Hand-over after my visit to the fire brigade of a tank farm

They want a remote-controlled tracked firefighting robot with an electrically aimed water monitor, so that nobody has to stand with a branch in front of a burning tank or inside a smoke-filled hall. They will take one first. Other works brigades ask for the same, always one or two at a time, so plan for 60 a year. Their own mechanics will look after it with hand tools, including the tracks.

**Water**
- 40 L/s, within 8%, at 0.8 MPa at the nozzle; straight jet or wide fog, changed by remote. They hope for a 50 m throw.
- The hose ends in a KYK65 snap coupling to GB 12514.3 and brings up to 10 bar. The waterway must stand 12 bar.
- Aim at least 40° to each side and up to 65° above level. The aim must hold if power fails.
- On level ground it must not tip at the full jet.

**Driving**
- 1 m/s on the flat, a 25° ramp, and 20 m of charged hose dragged over level concrete.
- Two hours on one charge.

**Size**
- Through a 900 mm door opening. No longer than 1,350 mm, and no higher than 1,450 mm at any aim.
- Their van's tail lift takes 300 kg.

**Surroundings**
- Outdoors, in rain and hose water, IP65. It works close to the fire and must keep its own outside cool.
- The operator is out of sight of it. He must see ahead and behind, find hot spots and be warned of gas.
- A stop button on the machine must halt tracks, aim and water.

We have the workshop of any builder of special vehicles: machining, painting, welding, plate and tube work, printing and fitting. Around us are moulders of plastics and rubber, foundries, forges, gear cutters, platers, spring makers and electronics assemblers.

**Design reasoning**

**The jet pushes back**

The jet sets the layout, so I start there. With a 54 mm bore, 37 L/s runs at 16 m/s in the barrel. That speed and 0.8 MPa together give 43 m/s at the lip. The recoil is 37 × 43 = 1.6 kN.

Pipe bend, main valve, column, pan swivel and loop stacked on each other put the elevation axis 955 mm above ground. A level jet would then turn the robot back over its rear track contact with 1.6 × 0.955 = 1,530 N m. I allow 220 kg for the robot, with its centre an estimated 0.56 m ahead of that contact, which rights it with 1,210 N m. It would go over. Ballast for a factor of 1.3 would bring it to 308 kg even under the nose, 0.90 m ahead of that contact, and to 411 kg with the aim 45° to the side. The tail lift takes 300.

So a fixed stop ends the aim at 30° above level. There the recoil also presses down, and the moment is 1,386 N × 0.955 m − 800 N × 0.306 m = 1,080 N m.

With the monitor amidships this would fall to about 930 N m, but valve and flanges would then reach into the battery's room. I keep the waterway behind the hull's rear wall and accept the 150 N m.

The 220 kg is a class figure, without ballast. My sum of the pieces comes nearer 250 kg, still to be weighed. Bare, the factor would be 1.1 at the first and 1.3 at the second. A pressure transmitter in the column, behind the valve, lets the controller hold 1.3 by closing the valve a little, on slopes too. At a bare 220 kg that would mean about 6.9 bar at the lowest aim.

So three 12 mm steel plates hang under the nose, screwed to two bars that are welded to the floor. With the bars they weigh 36 kg, which makes 256 kg. They lie 0.90 m ahead of the rear contact and add 318 N m, for a factor of (1,210 + 318) / 1,080 = 1.4. It is still 1.3 if the robot's own centre lies 55 mm further back. With the aim 45° to the side, the recoil turns the robot over the outer edge of a track's wheels, 0.348 m from the middle, with 980 N × 0.955 m − 800 N × 0.348 m = 658 N m. There 256 × 9.81 × 0.348 = 874 N m right it, a factor of 1.33. By these sums it goes over on level ground only at 1.33 × 8 = 10.6 bar, just above what the hose brings, even if the controller fails; that is to be tested at 10 bar, on a tether. On a slope it still relies on the controller.

The first robot must be weighed at both ends, which also gives its centre. If it weighs 250 kg bare and its centre lies no more than 35 mm further back, one plate on shorter screws is enough and makes 264 kg. If it weighs 220 kg and its centre lies further back than those 55 mm, it needs more than the three plates, at some cost in running time.

**A waterway that turns twice**

Water enters at the rear through a 63.5 × 3 stainless riser, bent over a mandrel. A bought DN65 butterfly valve sits between two flanges, and its actuator shuts it on stored charge when the supply fails. A relief valve set to 11 bar hangs under the riser.

The column above is turned from 6061. Its narrowest neck, 68 outside and 54 inside, sees 1,386 N × 0.343 m = 475 N m, or 26 MPa. A pedestal with a 10 mm top and 6 mm legs carries it. The outermost of its sixteen M6 screws take about 1.2 kN each, 60 MPa in shear.

The loop between the swivels has centreline radii of 48 and 55 on a 66 mm outside, too tight for bent tube. It is sand cast in A356 round one core, like the outlet elbow. At 60 a year a pattern is enough, and only flanges, bores, threads and seal grooves are machined.

The jet's line crosses both swivel axes, so the recoil has almost no lever on the drives: 5 mm of error makes 8 N m, and the nozzle's weight about as much. Seal friction comes on top and needs measuring. A planetary stage alone could be driven back and would need a brake in each wet joint. I take a single-start worm, module 2 on a 28 mm pitch diameter. Its 4.1° lead locks it as long as friction stays above 0.07. A 4.8 N m gearmotor through 44 teeth gives 63 N m even at 30% efficiency, and 60 rpm becomes 8°/s.

In the nozzle a sleeve slides 25 mm past a fixed baffle to change from fog to straight jet. A small actuator under the nozzle body pushes it.

**Tracks that drag a hose**

At 256 kg a 25° ramp takes 1,060 N, plus about 200 N of rolling at an assumed 8%. Twenty metres of charged 80 mm hose weigh some 110 kg and drag with 650 N at a friction of 0.6.

Each side has an 880 W servo motor on a 25:1 right-angle reducer, good for 62 N m at the sprocket. At 76 mm radius the two pull 1,630 N continuously. A 40:1 reducer would pull more, but at the motor's 4,000 rpm limit it gives only 0.8 m/s. The motor brakes hold 4 × 25 / 0.076 = 1.3 kN a side against a horizontal recoil of 1.4 kN in all.

The bearing housing reaches into the sprocket, so that the track's middle lies over the outer 6207. The hub is C45: at the 160 N m peak its key presses with about 127 MPa, and it reverses.

The track is rubber on endless aramid cords. It needs a mould, which 120 tracks a year justify, and the tyres are vulcanised onto their wheels. Five wheels a side on fixed axles would put a side's load on one wheel at every kerb. I use one sprung front wheel and two bogies; the rear bogie rocks 10° and moves each wheel 11 mm. One coil-over damper a side serves the front wheel's crank and the front bogie's swing arm. Levers and bogies turn on fixed pins, in greased bronze bushes behind lip seals.

The idler's fork slides on two tubes and is set by nuts on an M16 stud. With the rear plate off, a 24 mm spanner reaches them.

**Dry hull, wet skin**

The hull is 4 and 6 mm S235, laser cut, bent and welded all round. Hatch and lid squeeze a 6 mm sponge to 4 mm, where a sleeve at each screw stops them. The bodywork is thin DC01 sheet, laser cut and bent on a brake. Round pieces are turned, and the swivel housings are milled from plate.

Four sprinklers branch off ahead of the main valve, so they wet the robot whenever the hose is charged. A bought camera and gas head stands on the lid; driving cameras look ahead and behind.

A 48 V, 40 Ah battery feeds the track drivers, and a converter makes 24 V for the rest. The stop button opens the contactor and a stop relay: the brakes fall in, the worms hold and the valve shuts. One cable in a conduit serves the monitor, whose pan and elevation motors ride on the loop, so only one cable crosses each axis. Leads to the lid have a free length of at least 330 mm, so it lifts before anything is unplugged.

Assembly runs from the welded and leak-tested hull to drives, suspension and tracks, then pipework and pedestal, electrics, rear box, monitor and covers. The ballast comes last, with the robot on blocks and a jack under the plates, on and off: all 33 kg hang on the same eight screws. The monitor is built on the bench and drops into the column, where four dog-point screws hold it.

**Against the brief**

- Door: met, 791 mm over the grease nipples.
- Length and height: met, 1,204 mm, or 1,222 with the idlers run fully back, and about 1,300 mm at the steepest aim.
- Mass: 256 kg with all the ballast by the class figure, 286 by my sum, against 300. The second is too near the limit to call met before the weighing; two plates less make it 264 kg, if its centre allows.
- Flow: 37 L/s straight, 7.5% under the rating and close to the limit; to be tested, as are fog and throw. Whether 10 bar at the inlet leaves 8 at the nozzle is doubtful: one velocity head at 16 m/s is 1.3 bar, and four bends and a valve may cost more than the 2 bar between. Their losses must be summed before release, and the 54 mm bore widened if they do. At 220 kg without ballast the controller would cut it to about 34 L/s at the lowest aim, 14% under; the ballast leaves it the 37 L/s.
- Tipping: on level ground met by estimate at 8 bar, with the thin margin above. At 220 kg without ballast it would go over at about 9 bar. It relies on the controller until it has stood 10 bar with its ballast; to be tested.
- Aim: met, 45° each way and 73° up; whether the worms hold it while the jet shakes them is to be tested; if they creep, the gearmotors need brakes.
- Speed: met, 1.27 m/s at the motor's 4,000 rpm limit; at its rated 3,000 rpm it is 0.95 m/s. 1 m/s takes 3,140 rpm, at about an eighth of the rated torque.
- Ramp and hose: met by the motors; grip on wet ground to be tested.
- Running time: 1.92 kWh at an average 940 W gives about 2.0 h, with no reserve. Some 40 W of that go into the 28 N of rolling that 36 kg of ballast add at 1 m/s; without them it would be 2.1 h. At 286 kg it falls just short of 2 h, and cold and age take more, so room must be found for a battery above 40 Ah. To be tested.
- 12 bar: 11.5 MPa in the riser's wall; every waterway to be pressure tested, with the 11 bar relief valve blanked off.
- IP65 and cooling near the fire: to be tested.
- Stop button: met for tracks and aim by the wiring, and to be proved on each robot. The jet dies only as the valve shuts, in about 9 s at 10°/s; whether that is quick enough is open with the brigade, and a faster actuator would need its water hammer worked out. Missed for the sprinklers, which run on at up to 4 × 12 × √(10/8) = 54 L/min while the hose is charged. Their four branches must share one feed, with a normally open valve that the stop button drives shut on the converter's 24 V, which a stop leaves on. A power failure then leaves the cooling running, but a stop ends it.
- Remote viewing: cameras, gas detector and video link are on board; the operator's set is still to be chosen.
- Hand tools: met for track tension and greasing; changing a track is to be tested.

Weak spots: it cannot aim below 30°, and the brigade must still say whether that serves inside a hall. A lower aim needs a wider notch in the elevation stop and less pressure, since a level jet at 8 bar would just tip it even with the ballast. The hull's sides come down to 66 mm above ground beside the tracks, and the ballast's screws to 81 mm under the nose. With all the ballast the robot's centre lies some 50 mm ahead of the lifting eyes, so it hangs nose down in its slings; the eyes must move forward once the first robot has been weighed. The sleeve needs an estimated 370 N of its actuator's 400, which is too close: measure the force under pressure, or fit a stronger actuator. And 60 m of 65 mm hose passes only about 28 L/s on 10 bar, by estimate, so the full jet needs 80 mm hose with a reducer, and a short run of it: scaled from the same estimate, each 20 m still loses about 1.1 bar at 37 L/s. A bought PN16 snap reducer, 80 to 65, is to go in the box with each robot, but isn't among the model's pieces yet; I have yet to ask whether they own such hose.

The model that follows doesn't have the sprinklers' shared feed and its valve. Still to be worked out are the feed's run past the pipe stay and the relief valve, a valve that passes 54 L/min and its place, and its cable and the relay contact that drives it shut. I hold back the release until they are in.

design.py (build123d, millimetres) builds the pieces and their assembly, and ends with product, the parts list, where each made piece names the folder of its shop programs. Its other words: bodies: what moves as one, the first standing still; joins: how the copies of a body hold; joints: a tree, each at 0 in the pose drawn; stops: copies that meet at the end of a range; loops: pins that close a linkage; couples: gears, screws, belts and cables; rolls: how it runs on the floor; springs: their two ends; order: each copy with the way it comes from, and how far; show: about six seconds of the product at work; along: threaded on before the wire is fixed; yearly: how many are made in a year; spec: the ratings, loads, sizes and flows of such a product; drives: what moves each axis; tools: tool points with their payload; harnesses: wires and cables with their ends, holds and runs, cut to length. Part 1 of 5:

FILE: design.py
"""Tracked firefighting robot with an electric water monitor. The front is -x, the left side is -y."""
import math

from build123d import *


# ---------------------------------------------------------------- standards
PITCH = {3: 0.5, 4: 0.7, 5: 0.8, 6: 1, 8: 1.25, 10: 1.5, 12: 1.75, 16: 2}
CLEAR = {3: 3.4, 4: 4.5, 5: 5.5, 6: 6.6, 8: 9, 10: 11, 16: 18}
B6202, B6204, B6207, B6813 = (15, 35, 11), (20, 47, 14), (35, 72, 17), (65, 85, 10)  # bore, outside, width
DRIVE_KEY, WHEEL_KEY = (8, 7, 36, 4), (5, 5, 20, 3)  # DIN 6885 A: width, height, length, depth in the shaft
PLATE, SHEET, PANEL, SKIN = 6, 4, 2, 1.5
GASKET, GASKET_SET, THIN_GASKET, THIN_GASKET_SET = 2, 1.7, 0.5, 0.4  # free and squeezed
# The covers' gaskets are closed-cell silicone sponge. A stop sleeve round each screw ends their squeeze at a third
SPONGE, SPONGE_SET, THIN_SPONGE, THIN_SPONGE_SET = 6, 4, 3, 2
COVER_STOP, CONTROL_STOP = (10, 6.4, SPONGE_SET), (7, 4.3, THIN_SPONGE_SET)  # outside, bore, length
WHEEL_SEAL, PIVOT_SEAL = (25, 47, 7), (20, 26, 4)  # lip seals: shaft, outside, width
NIPPLE_D, NIPPLE_L, NIPPLE_SEAT = 6, 5, 5.5  # the drive-in shank of a DIN 3405 grease nipple, and the depth of its reamed seat
CLINCH_D = 8.7  # the hole for a self-clinching nut M6
TIGHT, SNUG = 0.02, 0.01  # bearing seats: N7 in a housing that is warmed for fitting; k5 on a shaft, or K7 round a thin ring
LEAD_IN = 0.6  # the chamfer at a bore's mouth

# ---------------------------------------------------------------- running gear; places are (x, z)
TRACK_Y, BAY = 300, 80  # half the gauge, and half the room between hull and side plate
TRACK_W, BAND, GROUSER, LINKS = 150, 12, 12, 43
CORD_W, CORD_T = 130, 2  # the ply of cords in the middle of the band
CORD_VENT = 1  # one needle prick lets the air out of the ply while it is vulcanised
LUG_H, LUG_BASE, LUG_TIP = 19, (37, 34), (21, 24)  # drive lugs: length and width
SPROCKET, SPROCKET_D, DISC_T, RING_T, HUB_D, HUB_L, HUB_BORE = (-510, 183), 140, 10, 20, 50, 34, 30
STAR_TEETH, STAR_HALF, STAR_BOLT_R, TOOTH_W, STAR_BORE = 8, 26, 54, 15, 92
MUD_HOLE_D, MUD_HOLE_R = 15, 58  # the lugs press mud out of the pockets through them
HUB_CAP_D, HUB_CAP_T = 68, 12
WHEEL_D, WHEEL_HALF, RIM_D, GROOVE_HALF = 76, 48, 64, 18
TYRE_D = WHEEL_D + 1  # free of the weight that flattens it on the track
WAIST_D, LINING = 31, 2  # the floor of a road wheel's groove, and the rubber that lines it
WHEEL_Z = GROUSER + BAND + WHEEL_D / 2
IDLER_D, IDLER_CAP_R, IDLER_CAP_T, IDLER_CAP_DISH = 160, 54, 10, (70, 1.5)
IDLER = (496, GROUSER + BAND + IDLER_D / 2)
IDLER_CAP_SCREWS = [(IDLER[0] - 36, IDLER[1] + dz) for dz in (-32, 32)]
FRONT_WHEEL, CRANK_PIVOT, CRANK_EYE, CRANK_STOP = (-462, WHEEL_Z), (-400, 122), (-394, 192), (-412, 163)
ARM_PIVOT, ARM_STOP = (-150, 187), (-200, 172)
BOGIE_Z, BOGIE_HALF, BOGIE_STOP_R = 112, 65, 38
FRONT_BOGIE, REAR_BOGIE = (-250, BOGIE_Z), (-12, BOGIE_Z)
CRANK_TRAVEL, ARM_TRAVEL, BOGIE_ROCK = 12, 12, 10
BOGIE_BIAS = ARM_TRAVEL - BOGIE_ROCK  # the front bogie's stop leans forward, so that it can stay level while its arm rises
FRONT_STOP, REAR_STOP = [(x - BOGIE_STOP_R * math.sin(a), z + BOGIE_STOP_R * math.cos(a)) for (x, z), a in ((FRONT_BOGIE, math.radians(BOGIE_BIAS)), (REAR_BOGIE, 0))]
BOGIE_SCREWS = [(dx, WHEEL_Z - BOGIE_Z + dz) for dx in (-22, 22) for dz in (-14, 14)]
HANGER_T, AXLE_HALF, ARM_HALF = 8, 58, 66  # the halves are to the inner faces of the plates
AXLE_D, PIN_D, ROD_D, TUBE_D, BUSH_D, BUSH_L, BUSH_FLANGE = 24, 20, 12, 32, 24, 20, 7
BRIDGE_TUBE, BRIDGE_AT = (25, 19), (FRONT_BOGIE[0], 68)  # it makes one weldment of the front bogie's two hangers
GREASE_WAY, BOGIE_GREASE_Z, GREASE_SCREW_L, GREASE_HEAD = 3, 26, 20, (17, 8)  # the head: across flats, and height
PIN_PILOT, ROD_PILOT, PILOT_L = 14, 9, 4  # spigots that locate pins and rods in the hull and the side plates
ROD_SPACER = (16, 13)  # tube: outside and bore
FRAME_PINS = [CRANK_PIVOT, ARM_PIVOT, REAR_BOGIE]
SLIDE_RODS, REAR_ROD = [(-325, 201), (-268, 200)], (62, 180)
FRAME_RODS = [CRANK_STOP, ARM_STOP, REAR_STOP, *SLIDE_RODS]
EYE_HALF, SEAT_AT, DAMPER_STROKE, DAMPER_TUBE, DAMPER_GLAND = 11, 22, 38, 98, 12
SPACER_PLAY = 0.9  # three spacers, sawn to size or under, and two slide rails of the thickest plate stay free between a tie rod's shoulders
ROD_SPACER_L = AXLE_HALF - EYE_HALF - SPACER_PLAY
DAMPER_L = math.dist(CRANK_EYE, FRONT_BOGIE)
SPRING_D, SPRING_WIRE, SPRING_COILS, SPRING_FREE = 40, 6, 9.5, 130  # 35 N/mm; 330 N as fitted, 1,610 N on both bump stops
SPRING_L = DAMPER_L - 2 * SEAT_AT
BEAM_X, FORK_X, WALL_T, WALL_H, BEAM_Z = (128, 246), (296, 320), 12, 90, 118
FORK_HALF, FORK_LAP = 68, 8  # the fork slides inside the beam's plates; its plates begin so far ahead of their first screws
BEAM_END, REAR_PLATE_END = 304, 284
WALL_SCREWS = [19 * k for k in range(-2, 3)]
THRUST_SCREWS = [WALL_SCREWS[0] + 20 * k for k in range(6)]
FORK_RODS = [(378, z) for z in (100, 128)]
GUIDES, GUIDE_L, TUBE_BORE, STUD_AT, STUD_L = [(-33, 0), (33, 0)], 222, 22, (0, 33), 220  # (y, z) from a wall's middle
CREST_D, NUT_NOTCH, SPANNER_ROOM = 34, 30, 30  # a wall round the stud, a way for its nuts, and the room on each side of the thrust wall
SLIDE_X, SLIDE_T, SLIDE_H, SLIDE_GAP = (-425, 255), 10, 17, 2  # the rails under the track's top run
SKID_X, SKID_Z, SKID_V = (104, 352), (70, 92), 24  # the skids over its ground run, and their distance from its middle
RAMP = (22, 10)  # length and height, at both ends of rails and skids
HOUSING_D, HOUSING_L, HOUSING_FLANGE_D, HOUSING_FLANGE = 84, 100, 122, 16  # drive bearing housing, from the hull's inner face
HOUSING_SHORT = 0.8  # its spigot ends short of the reducer, so that the bolts clamp gasket and hull even if the plate is thin
DRIVE_BEARINGS, DRIVE_KEYS = (4.5, 73), (-26, 124)  # the inner bearing then still clears the reducer's pilot
DRIVE_BOLT_R, DRIVE_BOLTS = 52, (0, 45, 135, 180, 225, 315)
REDUCER_IN, REDUCER_FACE, REDUCER_PILOT, MOTOR_L, MOTOR_BOLT = -139, 75, 3.8, 170, 31.8

# ---------------------------------------------------------------- hull
HULL_Y = TRACK_Y - BAY
INNER_Y = HULL_Y - PLATE
NOSE_X, DECK_X, HOUSE_X = -578, -490, -235
FLOOR_Z, DECK_Z, HOUSE_Z, RIM_W = 133, 296, 438, 23
GLACIS_Z = DECK_Z - (DECK_X - NOSE_X)
HATCH_X = (DECK_X - 2, HOUSE_X)
LID_X = (HOUSE_X, 0)
HATCH_Z, LID_Z = DECK_Z + PLATE + SPONGE_SET, HOUSE_Z + PLATE + SPONGE_SET
HATCH_T, EAR_X, EAR_Z = 3, (-385, -297), 392
CROSS_TUBE, CROSS_TUBE_W, CROSS_TUBE_T = (271, 130), 50, 3
EYE_W, EYE_L, EYE_T, EYE_D = 50, 80, 8, 22  # eye plates for 1 t shackles
LIFT_EYE, TOW_EYE = (-62, 478), (332, 120)  # (x, z) over the centre of mass without ballast, and (x, y)
DRAIN_AT, BREATHER_AT = (-236, 0), (0, 372)  # (x, y) in the floor, and (y, z) in the rear wall
BALLAST_X, BALLAST_Y, BALLAST_PLATES = (-550, -260), 205, 3  # under the nose, behind the slope of the tracks' front
BALLAST_BARS, BALLAST_BAR_W, BALLAST_ROW = (-530, -280), 32, (-180, -60, 60, 180)
BALLAST_SCREWS = [(x, y) for x in (-530, -280) for y in (-180, -60, 60, 180)]
REAR_GLANDS, FRONT_GLAND = {"monitor": (-60, 415), "tail": (0, 415), "pressure": (60, 415), "valve": (120, 415)}, (100, 388)  # (y, z)
BATTERY_X, BATTERY_Y, BATTERY_TOP, PAD_T = (-208, -28), 168, 335, 4
BATTERY_POSTS = [(x, y) for x in (-180, -56) for y in (-183, 183)]
GRIP_Y, GRIP_POCKET, GRIP_BAR = 80, (110, 76, 42), 16  # the battery's two sunk handles
MOUNTS, MOUNT_H = [(x, y) for x in (-182, -40) for y in (-150, 150)], 15
TRAY_X, TRAY_Y, TRAY_T = (-195, -27), 190, 5
TRAY_TOP = BATTERY_TOP + MOUNT_H + TRAY_T
DRIVER_AT, DRIVER_HOLES = (-325, 249), [(x, y) for x in (-64, 64) for y in (-25, 25)]
# Units on the tray: middle, size, and the offset of their two screws
TRAY_UNITS = {"Fuse holder": ((-125, -121), (70, 26, 42), (0, 19)), "Contactor": ((-130, -58), (60, 52, 56), (0, 32)),
              "Minus block": ((-145, 8), (30, 40, 32), (21, 0)), "Converter": ((-52, -40), (44, 90, 30), (0, 51)),
              "Radio": ((-48, 78), (36, 90, 28), (0, 51)), "Charge guard": ((-136, -172), (64, 24, 22), (37, 0))}
MAIN_BOARD_AT, MAIN_BOARD, BOARD_T, SPACER_H = (-124, 111), (100, 150), 1.6, 8
MAIN_BOARD_HOLES = [(x, y) for x in (-45, 45) for y in (-70, 0, 70)]
ISOLATOR_AT, CHARGE_AT, AERIAL_AT, SENSOR_AT = (-115, -168), (-170, -100), (-62, 80), (-94, 0)
LID_PLUG_AT, LID_PLUG_TIE, SENSOR_TIE = (-14.5, -140, 398), -88, (60, 424)  # y on the rear wall, and (y, z) on the house wall
SERVICE_L = 330  # the free length of each lead to the lid
TIE_H, WALL_TIES, HATCH_TIES = 5, {"left driver": -40, "bus": 0, "right driver": 40}, {"hatch": (-335, 50), "left lamp": (-455, -110), "right lamp": (-455, 110), "nose": (-400, 0)}  # y, and (x, y)
STAND_X, STAND_Y, STAND_T, STAND_H = (-200, -24), 58, 3, 140
STAND_SCREWS = [(x, y) for x in (-175, -48) for y in (-32, 32)]
SENSOR_SCREWS, SENSOR_Z, SENSOR_SIZE = [(-114, 122), (-74, 122)], 96, (100, 104)  # heights above the lid

# ---------------------------------------------------------------- bodywork
BODY_Y = 260
BONNET_AT, BONNET_SLOPE, BONNET_L, NOSE_PANEL_X = (-37, 417), 2.8, 546, -532  # its own sizes count from its rear top edge
BONNET_SCREWS = [(-315, 378), (-339, 356), (-365, 331)]
BONNET_STAY = (-56, 316)
FLANK_HOLE_D, FLANK_HOLES = 5, [(-354 - 16 * k - 8 * (row % 2), -25 - 12 * row) for row, count in enumerate((9, 9, 10, 5)) for k in range(count)]
LAMP_Y, LAMP_Z, LAMP_SIZE, LENS_D = 170, -31, (110, 34), 30
STOP_AT = (-298, -150)
COWL_Y, COWL_SHAPE = 100, [(-214, 1.4), (-298, 40), (-324, 40), (-348, 0.8)]
RAIL_D, RAIL_R, RAIL_X, RAIL_Y, FOOT_H = 22, 70, -348, 241, 3
RAIL_RUN = [(4, 78), (75, 30), (45, 72)]  # straight, then bend
BOX_X, BOX_Z = (2, 310), (256, 520)
BOX_MID = sum(BOX_X) / 2
DOOR_KNOBS = [(BOX_MID + dx, z) for dx in (-136, 136) for z in (324, 470)]
BOX_SCREWS = [(x, y) for x in (115, 265) for y in (-175, 175)]
BOX_GLAND, CONDUIT_D, CONDUIT_SEAT = (296, -60), 14, 10
PLINTH_GLAND = (84, 55)
PLINTH_X, PLINTH_Y, PLINTH_Z, PLINTH_SEAL_T = (62, 268), 110, (530, 610), 15
PLINTH_POSTS = [(x, y) for x in (110, 245) for y in (-88, 88)]
TAIL_X, TAIL_Y, TAIL_TOP = 402, 150, 478
TAIL_SHAPE = [(368, 301), (TAIL_X, 335), (TAIL_X, 452), (376, TAIL_TOP), (BOX_X[1], TAIL_TOP)]
BRACKET_Z, BRACKET_L, BRACKET_Y = 388, 138, 30
BRACKET_SCREWS, SIREN_SCREWS = [(y, z) for y in (-41, 41) for z in (350, 386)], [(y, 422) for y in (-42, 42)]  # (y, z)
TAIL_GLAND, REAR_CAMERA_X = (80, 365), 112
HOOD_Y, HOOD_SHAPE = 50, [(538, 482), (432, 492), (TAIL_X, 462), (TAIL_X, 398)]
TAIL_VENT_X, TAIL_VENT_Z, TAIL_VENT_W = (330, 352), (340, 450), 5

# ---------------------------------------------------------------- waterway
PAN_X, PIPE_D, PIPE_WALL, PIPE_R, PIPE_Z, PIPE_END = 190, 63.5, 3, 100, 264, 493
BORE = 54
FLANGE_D, FLANGE_T, FLANGE_PCD, VALVE_T = 185, 18, 145, 46  # EN 1092-1 DN65 PN16 and a wafer valve to EN 558
PEDESTAL_X, PEDESTAL_T, LEG_Z = (95, 285), 10, 164
PEDESTAL_Z = BOX_Z[1] - PANEL - PEDESTAL_T
VALVE_Z = PEDESTAL_Z - FLANGE_T - VALVE_T / 2
RISER_TOP = VALVE_Z - VALVE_T / 2 - 6
LEG_SCREWS = [(x, z) for x in (112, 138, 242, 268) for z in (182, 220)]
STAY_X, STAY_SCREWS = CROSS_TUBE[0] + CROSS_TUBE_W / 2 + WALL_T, [(y, CROSS_TUBE[1]) for y in (-30, 30)]
SPRINKLER_X, SPRINKLER_Y, BRANCH_D, BRANCH_WALL, BRANCH_R, BRANCH_START = 352, 110, 12, 2.5, 30, 28
BRANCH_TOP, BRANCH_P, SPRINKLER_SCREWED = TAIL_TOP + 13, 1.5, 12
CURTAIN_X, CURTAIN_Y, CURTAIN_SLOPE, CURTAIN_L = 299, 236, 38, 362  # the pipes to the two front sprinklers
G_INLET, G_RELIEF, G_PITCH = 75.18, 41.91, 2.309  # ISO 228 G2 1/2 and G1 1/4
INLET_X, INLET_SCREWED, INLET_NECK, INLET_L, RELEASE_L = PIPE_END + 6, 18.5, (26, 60), 78, 20
RELIEF_X, RELIEF_SPIGOT, RELIEF_BORE, RELIEF_Z, RELIEF_SCREWED = 396, 38, 32, (24.5, 60), 16  # the branch's ends count down from the pipe's axis
# Ports in the waterway: place along the pipe, face from its axis, diameter of the face, thread and pitch
GAUGE_Z, GAUGE_FACE, GAUGE_SPOT, GAUGE_THREAD = 588, 37.5, 26, (14, 1.5)  # the pressure transmitter's, in the column behind the valve
TEST_Z, TEST_FACE, TEST_SPOT, TEST_THREAD = 128, 34, 16, (10, 1)  # on the barrel, for the gauge against which the transmitter is set
THREAD_D, THREAD_P, MALE_L, SOCKET_L, FEMALE_L, WASHER_T = 64, 2, 20, 22.5, 16, 3  # M64 x 2 on a flat gasket

# ---------------------------------------------------------------- monitor
PAN, ELEVATION = 35, 34
PAN_RANGE, ELEVATION_RANGE, SLEEVE_TRAVEL = (-45, 45), (30, 73), 25
PAN_FACE_Z, LOOP_RISE, LOOP_FACE_Y = 782, 173, 122
LOOP_D, LOOP_NECK, LOOP_R1, LOOP_R2 = 66, 15, 48, 55
# A swivel's z is 0 at the face that meets the loop, and falls toward its spindle's tail
SWIVEL_D, SWIVEL_H, CHAMBER_D, COVER_T, SPIGOT_H, SEAL_D, PAD_X = 116, 52, 95, 6, 4, 60, 60
SPIGOT_D = B6813[1] - 0.08
SEAL_GROOVE, SEAL_W, SEAL_Z, SEAL_BORE, NOSE_L = 67.5, 3.2, (3, 11), SEAL_D + 0.3, 17  # two rotary seals in the loop, on the spindle's nose
SEAL_SQUEEZE = 0.5  # 12% of a rotary seal's section
WEEP_D, WEEP_Z = 3, (sum(SEAL_Z) + SEAL_W) / 2  # what passes the first seal runs off between them
SWIVEL_BOLT_R, SWIVEL_BOLTS, LOOP_FLANGE_T = 52.75, (0, 60, 120, 240, 300), 12
PAD_SCREWS = [(y, z) for y in (-13, 13) for z in (-10, -40)]
MODULE, TEETH, WORM_PD, FACE_W, BACKLASH = 2, 44, 28, 16, 0.08
LEAD = math.pi * MODULE
WORM_X, WORM_Z, WORM_HALF, WORM_THREAD = -(MODULE * TEETH + WORM_PD) / 2, -SWIVEL_H / 2, 48, 18
WORM_BEARINGS, WORM_END, WORM_SET_D, WORM_SET_Z = (-WORM_HALF, 34), -78, 6, 28
WHEEL_OUTSIDE, THROAT_R, ROOT_R = MODULE * (TEETH + 3), WORM_PD / 2 - MODULE, WORM_PD / 2 + 1.25 * MODULE  # the wheel's tips and roots curve about the worm's axis
WORM_ROOT_GAP = LEAD / 2 + BACKLASH - 2.5 * MODULE * math.tan(math.radians(20))
CAP_W, CAP_T, CAP_SCREWS = 47, 8, [(x, y) for x in (-18, 18) for y in (-20.5, 20.5)]
GEARMOTOR_L, KNOB_D, KNOB_H, KNOB_NECK = 125, 54, 28, 10
KNOB_FLUTES, SLEEVE_FLUTES = (6, 16, 5), (10, 20, 2.5)  # number, diameter and depth
ELBOW_D, ELBOW_R = 74, 44
ELBOW_L = LOOP_FACE_Y - SWIVEL_H
COLUMN_Z = (PEDESTAL_Z - 12, PAN_FACE_Z - SWIVEL_H)
# A spindle's tail is a plain spigot in its socket, with an O-ring on its tip. Four dog points in drilled seats clock it and hold it
TAIL_D, TIP_D, TIP_L, BOSS_D = 64, 62, 9, 82
TAILS = {"pan": (72, 54), "elevation": (38, 22)}  # length, and from the socket's mouth to the dog points
LOCK_ANGLES, DOG_D, DOG_L, SEAT_DEPTH = (0, 90, 180, 270), 7, 2.5, 2.3
# A screw's head on the socket meets the ends of a notch in a plate on the swivel
STOP_FROM_MOUTH, STOP_T, STOP_R, STOP_BOLTS = 12.5, 10, (43, 48.5), (120, 240)
# The nozzle's z runs along the jet from the elevation axis, and its -x is its underside
BARREL_END, NOZZLE_END, SLIDE_D, NOZZLE_RING_Z = 160, 305, 70, 296
SLIDE_PLAY = 0.15  # body and sleeve slide greased on hard anodised faces, whose coats take up 0.06 of it
NOZZLE_START = BARREL_END + PLATE
SPIDER_Z, SPIDER_T, STEM_D, STEM_L, BAFFLE_D, BAFFLE_H = NOZZLE_START + SOCKET_L, 12, 16, 100, 52, 20
BAFFLE_NECK, BAFFLE_CONE = 4, 12  # the neck's length sets the ring gap between cone and lip
SPIDER_D, VANE_W = 58, 6
SLEEVE_Z, SLEEVE_D, SLEEVE_LUG_Z, FOG_TEETH = (203, 320), 90, 262, 12
NOZZLE_D, SKIRT_Z, SKIRT_D = 78, 180, 84
SLEEVE_GROOVE, SPANNER_HOLE = 65.7, (6, 3)  # the O-ring is squeezed 14%; holes for a pin spanner
BUMPER_D, BUMPER_Z, FLUTE_END = 102, (296, 314), 288
ACTUATOR_X, ACTUATOR_LEAD, ACTUATOR_SCREWS = -62, -84, [(x, y) for x in (-58, -108) for y in (-13, 13)]
CONTROL_BOX, CONTROL_WALL, CONTROL_Z, BOSS_H = (140, 110, 56), 4, 66, 11  # height, width, depth
CONTROL_SCREWS = [(x, y) for x in (-63, 63) for y in (-48, 48)]
MONITOR_BOARD, MONITOR_BOARD_HOLES = (108, 92), [(x, y) for x in (-42, 42) for y in (-28, 28)]
# Ports in the control box's walls: place and way out
CONTROL_PORTS = {"pan": ((-40, -55, 42), (0, -1, 0)), "nozzle": ((-10, -55, 42), (0, -1, 0)), "elevation": ((20, 55, 42), (0, 1, 0)),
                 "supply": ((70, -15, 42), (1, 0, 0)), "aerial": ((-70, 0, 32), (-1, 0, 0))}

RIGHT, LEFT, BACK, FRONT, UP, DOWN = (0, 1, 0), (0, -1, 0), (1, 0, 0), (-1, 0, 0), (0, 0, 1), (0, 0, -1)
STANDING = (Align.CENTER, Align.CENTER, Align.MIN)


# ================================================================ sketches and features
def polar(r, angle, centre=(0, 0)):
    return centre[0] + r * math.cos(math.radians(angle)), centre[1] + r * math.sin(math.radians(angle))


def bearing_of(a, b):
    """The direction from a to b, in degrees."""
    return math.degrees(math.atan2(b[1] - a[1], b[0] - a[0]))


def at(point, way=UP, x=None):
    """A place at point with its z along way."""
    way = Vector(way).normalized()
    x = Vector(x or (RIGHT if abs(way.X) > 0.9 else BACK))
    return Location(Plane(point, x_dir=x - way * x.dot(way), z_dir=way))


def level(spots, z):
    return [(x, y, z) for x, y in spots]


def closed(runs):
    """The face inside runs (a point, or three points of an arc), joined by lines."""
    edges = []
    for run, after in zip(runs, runs[1:] + runs[:1]):
        if len(run) == 3:
            edges.append(Edge.make_three_point_arc(*run))
        if (Vector(run[-1]) - Vector(after[0])).length > 1e-6:
            edges.append(Edge.make_line(run[-1], after[0]))
    face = Face(Wire(edges))
    return face if face.normal_at().Z > 0 else -face


def outline(*corners):
    """A polygon; a third number rounds that corner."""
    runs = []
    for before, corner, after in zip(corners[-1:] + corners[:-1], corners, corners[1:] + corners[:1]):
        p = Vector(corner[:2])
        if len(corner) == 2:
            runs.append([p])
            continue
        a, b = (Vector(before[:2]) - p).normalized(), (Vector(after[:2]) - p).normalized()
        half, r = math.acos(a.dot(b)) / 2, corner[2]
        runs.append([p + a * (r / math.tan(half)), p + (a + b).normalized() * (r / math.sin(half) - r), p + b * (r / math.tan(half))])
    return closed(runs)


def oblong(x0, x1, y0, y1, r=0):
    return outline(*[(x, y, r) if r else (x, y) for x, y in ((x0, y0), (x1, y0), (x1, y1), (x0, y1))])


def centred(w, h, r=0):
    return oblong(-w / 2, w / 2, -h / 2, h / 2, r)


def wrap_angles(circles):
    """Where a band round the circles (centre, radius; anticlockwise) meets each, and how far it lies on it."""
    leave = [bearing_of(a, b) - math.degrees(math.acos((r - s) / math.dist(a, b))) for (a, r), (b, s) in zip(circles, circles[1:] + circles[:1])]
    return [(leave[k - 1], (leave[k] - leave[k - 1]) % 360) for k in range(len(circles))]


def wrap(*circles):
    return closed([[polar(r, start + span * f, c) for f in (0, 0.5, 1)] for (c, r), (start, span) in zip(circles, wrap_angles(circles))])


def stop_slot(pivot, stop, back, forth):
    """The curved slot in which a stop rod lets a lever turn."""
    r, a, w = math.dist(pivot, stop), bearing_of(pivot, stop), ROD_D / 2 + 0.3
    play = math.degrees(0.25 / r)
    angles = [a + back + play, a + (back + forth) / 2, a + forth - play]
    ends = [[polar(w, t + turn + k * 90, polar(r, t, pivot)) for k in range(3)] for t, turn in ((angles[2], 0), (angles[0], 180))]
    return closed([[polar(r + w, t, pivot) for t in angles], ends[0], [polar(r - w, t, pivot) for t in angles[::-1]], ends[1]])


def folded(points, t, r):
    """The section of a bent sheet whose outer face follows the points anticlockwise; r is the inner radius."""
    p = [Vector(q) for q in points]
    normals = [Vector(a.Y - b.Y, b.X - a.X).normalized() for a, b in zip(p, p[1:])]
    inner = [q + (m + n) * (t / (1 + m.dot(n))) for q, m, n in zip(p, normals[:1] + normals, normals + normals[-1:])]
    side = lambda line, radius: [(q.X, q.Y, radius) if 0 < k < len(line) - 1 else (q.X, q.Y) for k, q in enumerate(line)]
    return outline(*side(p, r + t), *side(inner, r)[::-1])


def section(*corners):
    """The half section of a round piece, from (diameter, z); a third number chamfers that corner."""
    p, points = [Vector(c[0] / 2, c[1]) for c in corners], []
    for k, corner in enumerate(corners):
        points += [p[k] + (q - p[k]).normalized() * corner[2] for q in (p[k - 1], p[(k + 1) % len(p)])] if len(corner) == 3 else [p[k]]
    return Plane.XZ * closed([[q] for q in points])


def both_ends(*corners):
    """The corners of a section that is the same on both sides of z = 0."""
    return *corners, *[(c[0], -c[1], *c[2:]) for c in corners[::-1]]


def block(x0, x1, y0, y1, z0, z1, r=0, mode=Mode.ADD):
    extrude(Pos(0, 0, z0) * oblong(x0, x1, y0, y1, r), z1 - z0, mode=mode)


def boss(spots, d, length, way=UP, mode=Mode.ADD):
    with Locations(*[at(p, way) for p in spots]):
        Cylinder(d / 2, length, align=STANDING, mode=mode)


def drill(spots, d, depth, way=DOWN):
    boss(spots, d, depth, way, Mode.SUBTRACT)


def pierce(spots, d):
    with Locations(*spots):
        Hole(d / 2)


def tap(spots, d, depth, way=DOWN):
    """Blind threads, drilled three pitches deeper."""
    drill(spots, d, depth, way)
    drill(spots, round(d - PITCH[d], 1), depth + 3 * PITCH[d], way)


def countersink(spots, d, way=DOWN):
    """For the head of an ISO 10642 screw."""
    with Locations(*[at(p, way) for p in spots]):
        Cone(1.12 * d, d / 2, 0.62 * d, align=STANDING, mode=Mode.SUBTRACT)


def lead_in(spot, d, way):
    with Locations(at(spot, way)):
        Cone(d / 2 + LEAD_IN, d / 2 - LEAD_IN, 2 * LEAD_IN, align=STANDING, mode=Mode.SUBTRACT)


def flute_places(flutes, outside):
    """The radius and the angles of the flutes' centres round a grip."""
    count, d, depth = flutes
    return (outside + d) / 2 - depth, [360 * (k + 0.5) / count for k in range(count)]


def flute(flutes, outside, z0, z1):
    r, angles = flute_places(flutes, outside)
    drill(level([polar(r, a) for a in angles], z0), flutes[1], z1 - z0, UP)


def key_seat(key, shaft_d, z):
    w, h, length, depth = key
    with BuildSketch(Plane((shaft_d / 2 - depth, 0, z), x_dir=UP, z_dir=BACK)) as seat:
        SlotOverall(length, w)
    extrude(seat.sketch, h, mode=Mode.SUBTRACT)


def keyway_top(key, bore):
    return bore / 2 + key[1] - key[3] + 0.3


def keyway(key, bore, z0, z1):
    block(0, keyway_top(key, bore), -key[0] / 2, key[0] / 2, z0, z1, mode=Mode.SUBTRACT)


def ring(d, bore, length):
    with BuildPart() as p:
        revolve(section((bore, 0), (d, 0), (d, length), (bore, length)), Axis.Z)
    return p.part


def tapped_bar(d, half, thread):
    """A spacer with a thread in each end."""
    with BuildPart() as p:
        revolve(section(*both_ends((0, half), (d, half, 0.8))), Axis.Z)
        tap([(0, 0, half)], thread, 2 * thread)
        tap([(0, 0, -half)], thread, 2 * thread, UP)
    return p.part


def piloted_bar(d, pilot, thread, edge):
    """A bar across the track's bay, with a tapped spigot on each end."""
    half = BAY + PILOT_L
    with BuildPart() as p:
        revolve(section(*both_ends((0, half), (pilot - 0.1, half, 0.5), (pilot - 0.1, BAY), (d, BAY, edge))), Axis.Z)
        tap([(0, 0, half)], thread, 2 * thread + PILOT_L)
        tap([(0, 0, -half)], thread, 2 * thread + PILOT_L, UP)
    return p.part


def bent_line(start, heading, run, r):
    """Straights and bends of radius r (a positive angle turns left): the edges, and the last point."""
    edges, p = [], start
    for length, angle in run:
        edges.append(Edge.make_line(p, p := polar(length, heading, p)))
        if angle:
            side = math.copysign(90, angle)
            centre = polar(r, heading + side, p)
            edges.append(Edge.make_three_point_arc(p, polar(r, heading - side + angle / 2, centre), p := polar(r, heading - side + angle, centre)))
            heading += angle
    return edges, p


def pipe(path, d, mode=Mode.ADD):
    sweep(Face(Wire.make_circle(d / 2, Plane(path @ 0, z_dir=path % 0))), path, mode=mode)


# ================================================================ track and sprocket
def track_circles(offset):
    return (SPROCKET, SPROCKET_D / 2 + offset), (FRONT_WHEEL, WHEEL_D / 2 + offset), (IDLER, IDLER_D / 2 + offset)


def track_stations():
    """The middle of each link on the track's cord line, and the direction outward there."""
    circles, stretches, stations = track_circles(BAND / 2), [], []
    for (c, r), (start, span), (c2, r2) in zip(circles, wrap_angles(circles), circles[1:] + circles[:1]):
        stretches.append((c, r, start, r * math.radians(span), math.dist(polar(r, start + span, c), polar(r2, start + span, c2))))
    pitch, s = sum(arc + line for *_, arc, line in stretches) / LINKS, 0
    for c, r, start, arc, line in stretches:
        while s < arc + line - 1e-6:
            out = start + math.degrees(min(s, arc) / r)
            stations.append((polar(max(s - arc, 0), out + 90, polar(r, out, c)), out))
            s += pitch
        s -= arc + line
    return stations


TOOTH_ANGLES = [360 / STAR_TEETH * (k + 0.5) for k in range(STAR_TEETH)]
STAR_HOLES = [polar(STAR_BOLT_R, a) for a in TOOTH_ANGLES]
DRIVE_HOLES = [polar(DRIVE_BOLT_R, a) for a in DRIVE_BOLTS]


def make_track_cords():
    with BuildPart() as p:
        extrude(wrap(*track_circles((BAND + CORD_T) / 2)), CORD_W / 2, both=True)
        extrude(wrap(*track_circles((BAND - CORD_T) / 2)), CORD_W / 2, both=True, mode=Mode.SUBTRACT)
    return p.part


def make_track():
    cords = make_track_cords()
    with BuildPart() as link:
        loft([Pos(0, 0, 2) * centred(39, TRACK_W - 2), Pos(0, 0, BAND / 2 + GROUSER) * centred(20, TRACK_W - 16)])
        loft([Pos(0, 0, -BAND / 2) * centred(*LUG_BASE), Pos(0, 0, -BAND / 2 - LUG_H) * centred(*LUG_TIP)])
        extrude(Pos(0, 0, -BAND / 2) * centred(*LUG_BASE), BAND / 2 + 2)
    with BuildPart() as p:
        extrude(wrap(*track_circles(BAND)), TRACK_W / 2, both=True)
        extrude(wrap(*track_circles(0)), TRACK_W / 2, both=True, mode=Mode.SUBTRACT)
        with Locations(*[at(point, polar(1, out), polar(1, out + 90)) for point, out in track_stations()]):
            add(link.part)
        add(cords, mode=Mode.SUBTRACT)
        drill([(*track_stations()[0][0], TRACK_W / 2)], CORD_VENT, (TRACK_W - CORD_W) / 2)
    return p.part


def star_outline():
    """Straight teeth that stand between the track's lugs."""
    tip, root, w = SPROCKET_D / 2 - 0.2, SPROCKET_D / 2 - LUG_H + 0.5, TOOTH_W / 2
    return outline(*[(*polar(v, a + 90, polar(u, a)), r) for a in TOOTH_ANGLES for u, v, r in ((root, -w, 5.2), (tip, -w, 4), (tip, w, 4), (root, w, 5.2))])


def make_sprocket():
    with BuildPart() as p:
        extrude(star_outline(), STAR_HALF, both=True)
        pierce([(0, 0)], STAR_BORE)
        tap(level(STAR_HOLES, STAR_HALF), 6, 12)
        tap(level(STAR_HOLES, -STAR_HALF), 6, 12, UP)
    return p.part


def make_sprocket_hub():
    pilot = GROOVE_HALF - STAR_HALF
    with BuildPart() as p:
        revolve(section((HUB_BORE, pilot, 0.8), (STAR_BORE - 0.1, pilot, 0.6), (STAR_BORE - 0.1, 0), (SPROCKET_D, 0, 2), (SPROCKET_D, DISC_T, 2), (HUB_D, DISC_T),
                        (HUB_D, HUB_L, 1), (HUB_BORE, HUB_L)), Axis.Z)
        pierce(STAR_HOLES, CLEAR[6])
        keyway(DRIVE_KEY, HUB_BORE, pilot, HUB_L)
    return p.part


def make_sprocket_ring():
    with BuildPart() as p:
        revolve(section((HOUSING_D + 2, -3), (STAR_BORE - 0.1, -3, 0.6), (STAR_BORE - 0.1, 0), (SPROCKET_D, 0, 2), (SPROCKET_D, RING_T, 2), (HOUSING_D + 2, RING_T)), Axis.Z)
        pierce(STAR_HOLES, CLEAR[6])
        with PolarLocations(MUD_HOLE_R, STAR_TEETH):
            Hole(MUD_HOLE_D / 2)
    return p.part


def make_hub_cap():
    with BuildPart() as p:
        revolve(section((CLEAR[10], 0), (HUB_CAP_D, 0, 0.5), (HUB_CAP_D, HUB_CAP_T, 3), (CLEAR[10], HUB_CAP_T)), Axis.Z)
        countersink([(0, 0, HUB_CAP_T)], 10)
    return p.part


def make_drive_shaft():
    hub, inner, outer = TRACK_Y + GROOVE_HALF - INNER_Y, DRIVE_BEARINGS[0] + B6207[2], DRIVE_BEARINGS[1]
    seat, end = B6207[0] + SNUG, TRACK_Y + STAR_HALF + HUB_L - INNER_Y - 1
    with BuildPart() as p:
        revolve(section((0, -48), (24.98, -48, 1), (24.98, 3), (seat, 3, 1), (seat, inner), (42, inner), (42, outer), (seat, outer), (seat, hub, 0.8),
                        (HUB_BORE - 0.02, hub), (HUB_BORE - 0.02, end, 1), (0, end)), Axis.Z)
        tap([(0, 0, end)], 10, 22)
        key_seat(DRIVE_KEY, 25, DRIVE_KEYS[0])
        key_seat(DRIVE_KEY, HUB_BORE, DRIVE_KEYS[1])
    return p.part


def make_bearing_housing():
    face, shoulder = PLATE + THIN_GASKET_SET, DRIVE_BEARINGS[1] + B6207[2]
    with BuildPart() as p:
        revolve(section((B6207[1] - TIGHT, HOUSING_SHORT, 0.5), (HOUSING_D - 0.3, HOUSING_SHORT, 0.5), (HOUSING_D - 0.3, face),
                        (HOUSING_FLANGE_D, face), (HOUSING_FLANGE_D, HOUSING_FLANGE, 1),
                        (HOUSING_D, HOUSING_FLANGE), (HOUSING_D, HOUSING_L, 2), (55, HOUSING_L, 1), (55, shoulder), (B6207[1] - TIGHT, shoulder)), Axis.Z)
        pierce(DRIVE_HOLES, CLEAR[8])
    return p.part


def make_flange_gasket():
    with BuildPart() as p:
        boss([(0, 0, 0)], HOUSING_FLANGE_D, THIN_GASKET)
        pierce([(0, 0)], HOUSING_D)
        pierce(DRIVE_HOLES, CLEAR[8])
    return p.part


# ================================================================ wheels and suspension
SEAL_SEAT = WHEEL_HALF - WHEEL_SEAL[2]  # a grease-packed lip seal stands before each bearing, flush with the wheel's face
WHEEL_SEAT = SEAL_SEAT - B6204[2]
WHEEL_BORE = (B6204[1] - TIGHT, WHEEL_HALF, 0.6), (B6204[1] - TIGHT, WHEEL_SEAT), (40, WHEEL_SEAT), (40, WHEEL_SEAT - 1), (25, WHEEL_SEAT - 1)
RIM_GROOVE = (WAIST_D, GROOVE_HALF + LINING), (RIM_D, GROOVE_HALF + LINING)


def make_road_wheel():
    with BuildPart() as p:
        revolve(section(*both_ends(*RIM_GROOVE, (RIM_D, WHEEL_HALF, 0.5), *WHEEL_BORE)), Axis.Z)
    return p.part


def make_tyre():
    # Both treads and the groove's lining are one moulding, vulcanised onto the wheel
    edge = WHEEL_HALF - 1
    with BuildPart() as p:
        revolve(section(*both_ends(*RIM_GROOVE, (RIM_D, edge), (TYRE_D, edge - 0.4, 1), (TYRE_D, GROOVE_HALF + 0.3, 1), (WAIST_D + 2 * LINING, GROOVE_HALF - 0.5))), Axis.Z)
    return p.part


def make_idler():
    with BuildPart() as p:
        revolve(section(*both_ends((IDLER_D - 2 * LUG_H - 8, GROOVE_HALF), (IDLER_D, GROOVE_HALF), (IDLER_D, WHEEL_HALF, 2), *WHEEL_BORE)), Axis.Z)
        with PolarLocations(41, 6):
            Hole(12)
    return p.part


def axle(half, thread):
    with BuildPart() as p:
        revolve(section(*both_ends((0, half), (B6204[0] + SNUG, half, 1), (B6204[0] + SNUG, WHEEL_SEAT), (AXLE_D, WHEEL_SEAT))), Axis.Z)
        tap([(0, 0, half)], thread, 2 * thread)
        tap([(0, 0, -half)], thread, 2 * thread, UP)
    return p.part


def make_wheel_axle():
    return axle(AXLE_HALF, 8)


def make_idler_axle():
    return axle(FORK_HALF, 10)


def seal_spacer(half):
    """It reaches from the inner ring to the plate, and the seal's lips run on it."""
    d, bore, length = WHEEL_SEAL[0], B6204[0] + 0.08, half - SEAL_SEAT - 0.2
    with BuildPart() as p:
        revolve(section((bore, 0), (d, 0), (d, length, 1), (bore, length)), Axis.Z)
    return p.part


def make_wheel_spacer():
    return seal_spacer(AXLE_HALF)


def make_idler_spacer():
    return seal_spacer(FORK_HALF)


def make_bogie_plate():
    ends = [(dx, WHEEL_Z - BOGIE_Z) for dx in (-BOGIE_HALF, BOGIE_HALF)]
    with BuildPart() as p:
        extrude(wrap(*[(c, 29) for c in ends]), PLATE)
        pierce(ends, CLEAR[8])
        pierce(BOGIE_SCREWS, CLEAR[6])
    return p.part


def make_bogie_hanger():
    with BuildPart() as p:
        extrude(outline((-33, -75, 8), (33, -75, 8), (33, -20, 30), (22, 51, 14), (-22, 51, 14), (-33, -20, 30)), HANGER_T)
        extrude(stop_slot((0, 0), (0, BOGIE_STOP_R), -BOGIE_ROCK, BOGIE_ROCK), HANGER_T, mode=Mode.SUBTRACT)
        pierce([(0, 0)], TUBE_D + 0.2)
        pierce(BOGIE_SCREWS, 6)
    return p.part


def make_crank_plate():
    with BuildPart() as p:
        extrude(wrap((FRONT_WHEEL, 34), (CRANK_PIVOT, 24), (CRANK_EYE, 13), ((CRANK_STOP[0] - 5, CRANK_STOP[1] - 2), 17)), PLATE)
        extrude(stop_slot(CRANK_PIVOT, CRANK_STOP, 0, CRANK_TRAVEL), PLATE, mode=Mode.SUBTRACT)
        pierce([CRANK_PIVOT], TUBE_D + 0.2)
        pierce([FRONT_WHEEL], CLEAR[8])
        pierce([CRANK_EYE], CLEAR[6])
    return p.part


def make_swing_plate():
    with BuildPart() as p:
        extrude(wrap((FRONT_BOGIE, 17), (ARM_PIVOT, 21), (FRONT_STOP, 14)), PLATE)
        extrude(stop_slot(ARM_PIVOT, ARM_STOP, 0, ARM_TRAVEL), PLATE, mode=Mode.SUBTRACT)
        pierce([ARM_PIVOT], TUBE_D + 0.2)
        pierce([FRONT_BOGIE], CLEAR[10])
        pierce([FRONT_STOP], CLEAR[6])
    return p.part


def make_pivot_tube():
    # Its bore is reamed from end to end once the plates are welded on
    end = BAY - BUSH_FLANGE
    with BuildPart() as p:
        revolve(section(*both_ends((TUBE_D, end, 0.5), (BUSH_D, end, 0.5))), Axis.Z)
    return p.part


def seal_pocket(mouth, way):
    """The corners of the pocket for a pivot's lip seal, from its mouth inward."""
    _, d, width = PIVOT_SEAL
    return (d, mouth, 0.4), (d, mouth + way * (width + 0.2))


def make_bogie_tube():
    # One on each side of the damper's eye; the two are reamed in line in the welded bogie
    inner, outer = EYE_HALF + 0.5, ARM_HALF - BUSH_FLANGE
    mouth, floor = seal_pocket(inner, 1)
    with BuildPart() as p:
        revolve(section((TUBE_D, outer, 0.5), (BUSH_D, outer, 0.5), (BUSH_D, floor[1]), floor, mouth, (TUBE_D, inner, 0.5)), Axis.Z)
    return p.part


def make_bogie_bridge():
    return ring(*BRIDGE_TUBE, 2 * (AXLE_HALF - HANGER_T))


BUSH_TOP = BUSH_FLANGE - 0.3


def make_pivot_bush():
    # Its bore is reamed in line with its fellow's after both are pressed in
    mouth, floor = seal_pocket(BUSH_TOP, -1)
    with BuildPart() as p:
        revolve(section((PIN_D, -BUSH_L, LEAD_IN), (BUSH_D + 0.05, -BUSH_L, LEAD_IN), (BUSH_D + 0.05, 0), (TUBE_D, 0), (TUBE_D, BUSH_TOP, 0.4), mouth, floor, (PIN_D, floor[1])), Axis.Z)
    return p.part


def greased(pin, *outlets):
    """The pin, drilled from end to end, with cross holes that lead grease into the room between its bushes."""
    with BuildPart() as p:
        add(pin)
        pierce([(0, 0)], 10 - PITCH[10])
        drill([(0, 0, z) for z in outlets], GREASE_WAY, PIN_D / 2, BACK)
    return p.part


def make_pivot_pin():
    return greased(piloted_bar(PIN_D - 0.08, PIN_PILOT, 10, 0.8), 0)


def make_bogie_pin():
    return greased(tapped_bar(PIN_D - 0.08, ARM_HALF, 10), -BOGIE_GREASE_Z, BOGIE_GREASE_Z)


def make_grease_screw():
    # A hollow M10 holds each pin's outer end and carries its grease nipple
    (flats, high), seat = GREASE_HEAD, GREASE_HEAD[1] - NIPPLE_SEAT
    with BuildPart() as p:
        revolve(section((GREASE_WAY, -GREASE_SCREW_L), (10, -GREASE_SCREW_L, 1), (10, -3), (8, -3), (8, 0), (flats + 4, 0), (flats + 4, high, 2.5), (NIPPLE_D, high),
                        (NIPPLE_D, seat), (GREASE_WAY, seat - 0.55)), Axis.Z)
        hexagon(flats, -GREASE_SCREW_L, high, Mode.INTERSECT)
    return p.part


def make_tie_rod():
    return piloted_bar(ROD_D, ROD_PILOT, 6, 0.3)


def make_crank_rod():
    return tapped_bar(ROD_D, AXLE_HALF, 6)


def make_swing_rod():
    return tapped_bar(ROD_D, ARM_HALF, 6)


def make_crank_spacer():
    return ring(*ROD_SPACER, ROD_SPACER_L)


def make_suspension_spring():
    return ring(SPRING_D, SPRING_D - 2 * SPRING_WIRE, SPRING_L)


# ================================================================ track frames and tensioners
def wall_screws(x, row=WALL_SCREWS):
    return [(x, BEAM_Z + dz) for dz in row]


BEAM_EDGE = (112, 138, 8), (116, 68, 4), (140, 68, 6), (152, 80, 6), (262, 80, 6), (274, 66, 6)
BEAM_ROW = WALL_SCREWS[1:3]
BEAM_SCREWS = wall_screws(BEAM_X[1], BEAM_ROW)
FORK_SCREWS = wall_screws(FORK_X[0]) + wall_screws(FORK_X[1]) + FORK_RODS


def make_side_plate():
    with BuildPart() as p:
        extrude(outline((-492, 247, 2), (-492, 238, 2), (-464, 226, 30), (-444, 194, 20), (-423, 184, 10), (-423, 103, 10), (-378, 103, 12), (-374, 146, 14),
                        (-346, 162, 20), (-56, 130, 14), (-28, 95, 16), (2, 95, 16), (23, 134, 20), (23, 207, 3)), PLATE)
        pierce([(-427, 215)], 24)
        pierce(FRAME_PINS, PIN_PILOT + 0.2)
        pierce(FRAME_RODS, ROD_PILOT + 0.2)
    return p.part


def make_rear_plate():
    with BuildPart() as p:
        extrude(outline((25, 204, 3), (25, 138, 3), *BEAM_EDGE, (REAR_PLATE_END, 66, 3), (REAR_PLATE_END, 184, 6)), PLATE)
        for z in (150, 168):
            extrude(wrap(((152, z + 4), 3), ((268, z - 4), 3)), PLATE, mode=Mode.SUBTRACT)
        pierce([REAR_ROD], ROD_PILOT + 0.2)
        pierce(wall_screws(BEAM_X[0], THRUST_SCREWS) + BEAM_SCREWS, CLEAR[6])
    return p.part


def cross_wall(half, guide_hole, skid_play=0):
    """Its notch takes the two skids, and the track's lugs pass between them."""
    notch = SKID_V + PLATE + skid_play
    extrude(centred(2 * half, WALL_H), WALL_T / 2, both=True)
    block(-notch, notch, -WALL_H, SKID_Z[1] + skid_play - BEAM_Z, -WALL_T, WALL_T, mode=Mode.SUBTRACT)
    pierce(GUIDES, guide_hole)


def stud_crest(hole):
    boss([(*STUD_AT, -WALL_T / 2)], CREST_D, WALL_T)
    pierce([STUD_AT], hole)


def edge_threads(x, row):
    tap([(x, dz, 0) for dz in row], 6, 12, (-x, 0, 0))


def make_thrust_wall():
    with BuildPart() as p:
        cross_wall(BAY, TUBE_D + 0.8)
        stud_crest(CLEAR[16])
        block(BAY - 20, BAY, 0, THRUST_SCREWS[-1] + 8, -WALL_T / 2, WALL_T / 2, 2)
        edge_threads(BAY, THRUST_SCREWS)
    return p.part


def make_beam_wall():
    # The stud passes its open notch with the nuts on
    with BuildPart() as p:
        cross_wall(BAY, TUBE_D + 0.8)
        extrude(wrap((STUD_AT, NUT_NOTCH / 2), ((0, WALL_H), NUT_NOTCH / 2)), WALL_T, both=True, mode=Mode.SUBTRACT)
        edge_threads(BAY, BEAM_ROW)
    return p.part


def make_fork_wall():
    with BuildPart() as p:
        cross_wall(FORK_HALF, TUBE_D + 0.2, skid_play=2)
        stud_crest(16)
        for side in (-1, 1):
            edge_threads(side * FORK_HALF, WALL_SCREWS)
    return p.part


def make_fork_rod():
    return tapped_bar(ROD_D, FORK_HALF, 6)


def make_guide_tube():
    return ring(TUBE_D, TUBE_BORE, GUIDE_L)


def make_skid():
    (x0, x1), (z0, z1), (run, rise) = SKID_X, SKID_Z, RAMP
    with BuildPart() as p:
        extrude(outline((x0, z1, 2), (x0, z0 + rise, 6), (x0 + run, z0, 30), (x1 - run, z0, 30), (x1, z0 + rise, 6), (x1, z1, 2)), PLATE)
    return p.part


def under_top_run(x, depth=0):
    """The place at x that lies so far under a slide rail's top edge."""
    out = wrap_angles(track_circles(0))[0][0]
    x0, z0 = polar(SPROCKET_D / 2 - SLIDE_GAP, out, SPROCKET)
    return x, z0 - (x - x0) / math.tan(math.radians(out)) - depth

def make_slide_rail():
    # It hangs on three tie rods, lies on the beam wall, and arches over the tensioner's nuts; the slot lets it grow in the heat
    (x0, x1), (run, rise), foot = SLIDE_X, RAMP, BEAM_Z + WALL_H / 2 + 0.2
    (first, _), (second, z), (rear, rear_z), (thrust, beam) = *SLIDE_RODS, REAR_ROD, BEAM_X
    edge = lambda x, depth, r: (*under_top_run(x, depth), r)
    with BuildPart() as p:
        extrude(outline(edge(x0, SLIDE_H, 2), edge(first - 30, SLIDE_H, 10), (first - 12, z - 13, 10), (second + 12, z - 13, 10), edge(second + 30, SLIDE_H, 10),
                        edge(rear - 45, SLIDE_H, 10), (rear - 14, foot, 10), (rear + 14, foot, 10), edge(thrust - SPANNER_ROOM, SLIDE_H, 10),
                        edge(thrust + SPANNER_ROOM, SLIDE_H, 10), (beam - 40, foot, 10), (x1, foot, 2), edge(x1, rise, 4), edge(x1 - run, 0, 40),
                        edge(x0 + run, 0, 40), edge(x0, rise, 4)), SLIDE_T)
        extrude(wrap(*[((rear + dx, rear_z), ROD_D / 2 + 0.25) for dx in (-3, 3)]), SLIDE_T, mode=Mode.SUBTRACT)
        pierce(SLIDE_RODS, ROD_D + 0.5)
    return p.part


def make_fork_plate():
    with BuildPart() as p:
        extrude(wrap(*[((FORK_X[0] - FORK_LAP + 4, z), 4) for z in (166, 70)], (IDLER, IDLER_CAP_R)), PLATE)
        pierce(FORK_SCREWS, CLEAR[6])
        pierce([IDLER], CLEAR[10])
        pierce(IDLER_CAP_SCREWS, 5)
    return p.part


def make_idler_cap():
    x, z = IDLER
    with BuildPart() as p:
        extrude(wrap(((x - 40, z + IDLER_CAP_R - 14), 12), ((x - 40, z - IDLER_CAP_R + 14), 12), (IDLER, IDLER_CAP_R)), IDLER_CAP_T)
        drill([IDLER], 22, 6.5, UP)
        drill([(*IDLER, IDLER_CAP_T)], *IDLER_CAP_DISH)
        pierce(IDLER_CAP_SCREWS, CLEAR[5])
        countersink(level(IDLER_CAP_SCREWS, IDLER_CAP_T), 5)
    return p.part


# ================================================================ hull
def shifted(spots, by):
    return [(x + by[0], y + by[1]) for x, y in spots]


def make_hull_side():
    with BuildPart() as p:
        extrude(outline((NOSE_X, FLOOR_Z, 8), (-440, FLOOR_Z, 10), (-418, 104, 10), (-382, 104, 10), (-366, 118, 10), (-44, 118, 10), (-28, 95, 12), (4, 95, 12), (20, 138, 10),
                        *BEAM_EDGE, (BEAM_END, 66, 3), (BEAM_END, 172, 3), (PEDESTAL_X[1], 176, 4), (PEDESTAL_X[1], 236, 6), (PEDESTAL_X[0], 236, 6), (84, 228, 6),
                        (0, 228, 10), (0, HOUSE_Z), (HOUSE_X, HOUSE_Z), (HOUSE_X, DECK_Z), (DECK_X, DECK_Z), (NOSE_X, GLACIS_Z, 8)), PLATE)
        pierce([SPROCKET], HOUSING_D)
        pierce(shifted(DRIVE_HOLES, SPROCKET), CLEAR[8])
        pierce(FRAME_PINS, PIN_PILOT)
        pierce([*FRAME_RODS, REAR_ROD], ROD_PILOT)
        pierce(LEG_SCREWS, 6)
        pierce(shifted(DRIVER_HOLES, DRIVER_AT), 4)
    return p.part


def make_belly():
    with BuildPart() as p:
        extrude(Plane.XZ * folded([(DECK_X, DECK_Z), (NOSE_X, GLACIS_Z), (NOSE_X, FLOOR_Z), (0, FLOOR_Z), (0, HOUSE_Z)], SHEET, SHEET), INNER_Y, both=True)
        drill([(0, y, z) for y, z in (*REAR_GLANDS.values(), BREATHER_AT)], 16, SHEET, FRONT)
        drill([(*DRAIN_AT, FLOOR_Z)], 16, SHEET, UP)
    return p.part


def make_house_wall():
    with BuildPart() as p:
        extrude(oblong(-INNER_Y, INNER_Y, DECK_Z, HOUSE_Z), SHEET)
        pierce([FRONT_GLAND], 16)
    return p.part


def rim_screws(x0, x1):
    edge = RIM_W / 2
    y = HULL_Y - edge
    return [(x, y * k / 3) for x in (x0 + edge, x1 - edge) for k in (-3, -1, 1, 3)] + [((x0 + x1) / 2, side * y) for side in (-1, 1)]


def rim(x0, x1, t, hole):
    with BuildPart() as p:
        block(x0, x1, -HULL_Y, HULL_Y, 0, t, 2)
        block(x0 + RIM_W, x1 - RIM_W, RIM_W - HULL_Y, HULL_Y - RIM_W, 0, t, 4, Mode.SUBTRACT)
        pierce(rim_screws(x0, x1), hole)
    return p.part


def make_hatch_rim():
    return rim(*HATCH_X, PLATE, 6)


def make_lid_rim():
    return rim(*LID_X, PLATE, 6)


def make_hatch_gasket():
    return rim(*HATCH_X, SPONGE, COVER_STOP[0])


def make_lid_gasket():
    return rim(*LID_X, SPONGE, COVER_STOP[0])


def make_hatch():
    y, high = BODY_Y - SKIN, EAR_Z - HATCH_Z
    with BuildPart() as p:
        block(HATCH_X[0], HATCH_X[1] - 1, -HULL_Y, HULL_Y, 0, HATCH_T, 3)
        extrude(Plane.YZ.offset(EAR_X[0]) * folded([(-y, high), (-y, 0), (y, 0), (y, high)], HATCH_T, HATCH_T), EAR_X[1] - EAR_X[0])
        pierce(rim_screws(*HATCH_X), CLEAR[6])
        drill([(x, -y, z - HATCH_Z) for x, z in BONNET_SCREWS], CLINCH_D, 2 * y, RIGHT)
    return p.part


ISOLATOR_W, ISOLATOR_HOLE, ISOLATOR_SCREWS = 48, 26, [(-18, -18), (18, 18)]


def make_lid():
    with BuildPart() as p:
        block(*LID_X, 1 - HULL_Y, HULL_Y - 1, 0, SHEET, 3)
        pierce(rim_screws(*LID_X), CLEAR[6])
        pierce(STAND_SCREWS, 4)
        pierce([ISOLATOR_AT], ISOLATOR_HOLE)
        pierce(shifted(ISOLATOR_SCREWS, ISOLATOR_AT), CLEAR[4])
        pierce([CHARGE_AT], 20)
        pierce([SENSOR_AT], 16)
        pierce([AERIAL_AT], 12)
    return p.part


def make_isolator_gasket():
    with BuildPart() as p:
        extrude(centred(ISOLATOR_W, ISOLATOR_W, 4), GASKET)
        pierce([(0, 0)], ISOLATOR_HOLE)
        pierce(ISOLATOR_SCREWS, CLEAR[4])
    return p.part


def make_eye_plate():
    with BuildPart() as p:
        extrude(wrap(((0, 0), EYE_W / 2), *[((side * (EYE_W / 2 - 5), 5 - EYE_L), 5) for side in (-1, 1)]), EYE_T)
        pierce([(0, 0)], EYE_D)
    return p.part


def make_cross_tube():
    with BuildPart() as p:
        extrude(centred(CROSS_TUBE_W, CROSS_TUBE_W, 6), INNER_Y, both=True)
        extrude(centred(CROSS_TUBE_W - 2 * CROSS_TUBE_T, CROSS_TUBE_W - 2 * CROSS_TUBE_T, 6 - CROSS_TUBE_T), INNER_Y, both=True, mode=Mode.SUBTRACT)
    return p.part


def make_stay_pad():
    with BuildPart() as p:
        extrude(wrap(*[(c, 16) for c in STAY_SCREWS]), WALL_T)
        pierce(STAY_SCREWS, 8)
    return p.part


def post(d, length, thread):
    with BuildPart() as p:
        revolve(section((0, 0), (d, 0), (d, length, 0.5), (0, length)), Axis.Z)
        tap([(0, 0, length)], thread, 2 * thread + 2)
    return p.part


def make_battery_post():
    return post(16, BATTERY_TOP - SHEET - FLOOR_Z - SHEET, 8)


def make_bonnet_stay():
    return post(16, BODY_Y - SKIN - HULL_Y, 6)


def make_ballast_bar():
    with BuildPart() as p:
        block(-BALLAST_BAR_W / 2, BALLAST_BAR_W / 2, -BALLAST_Y, BALLAST_Y, 0, WALL_T)
        pierce([(0, y) for y in BALLAST_ROW], 8)
    return p.part


def make_ballast_plate():
    with BuildPart() as p:
        block(*BALLAST_X, -BALLAST_Y, BALLAST_Y, 0, WALL_T, 10)
        pierce(BALLAST_SCREWS, CLEAR[8])
    return p.part
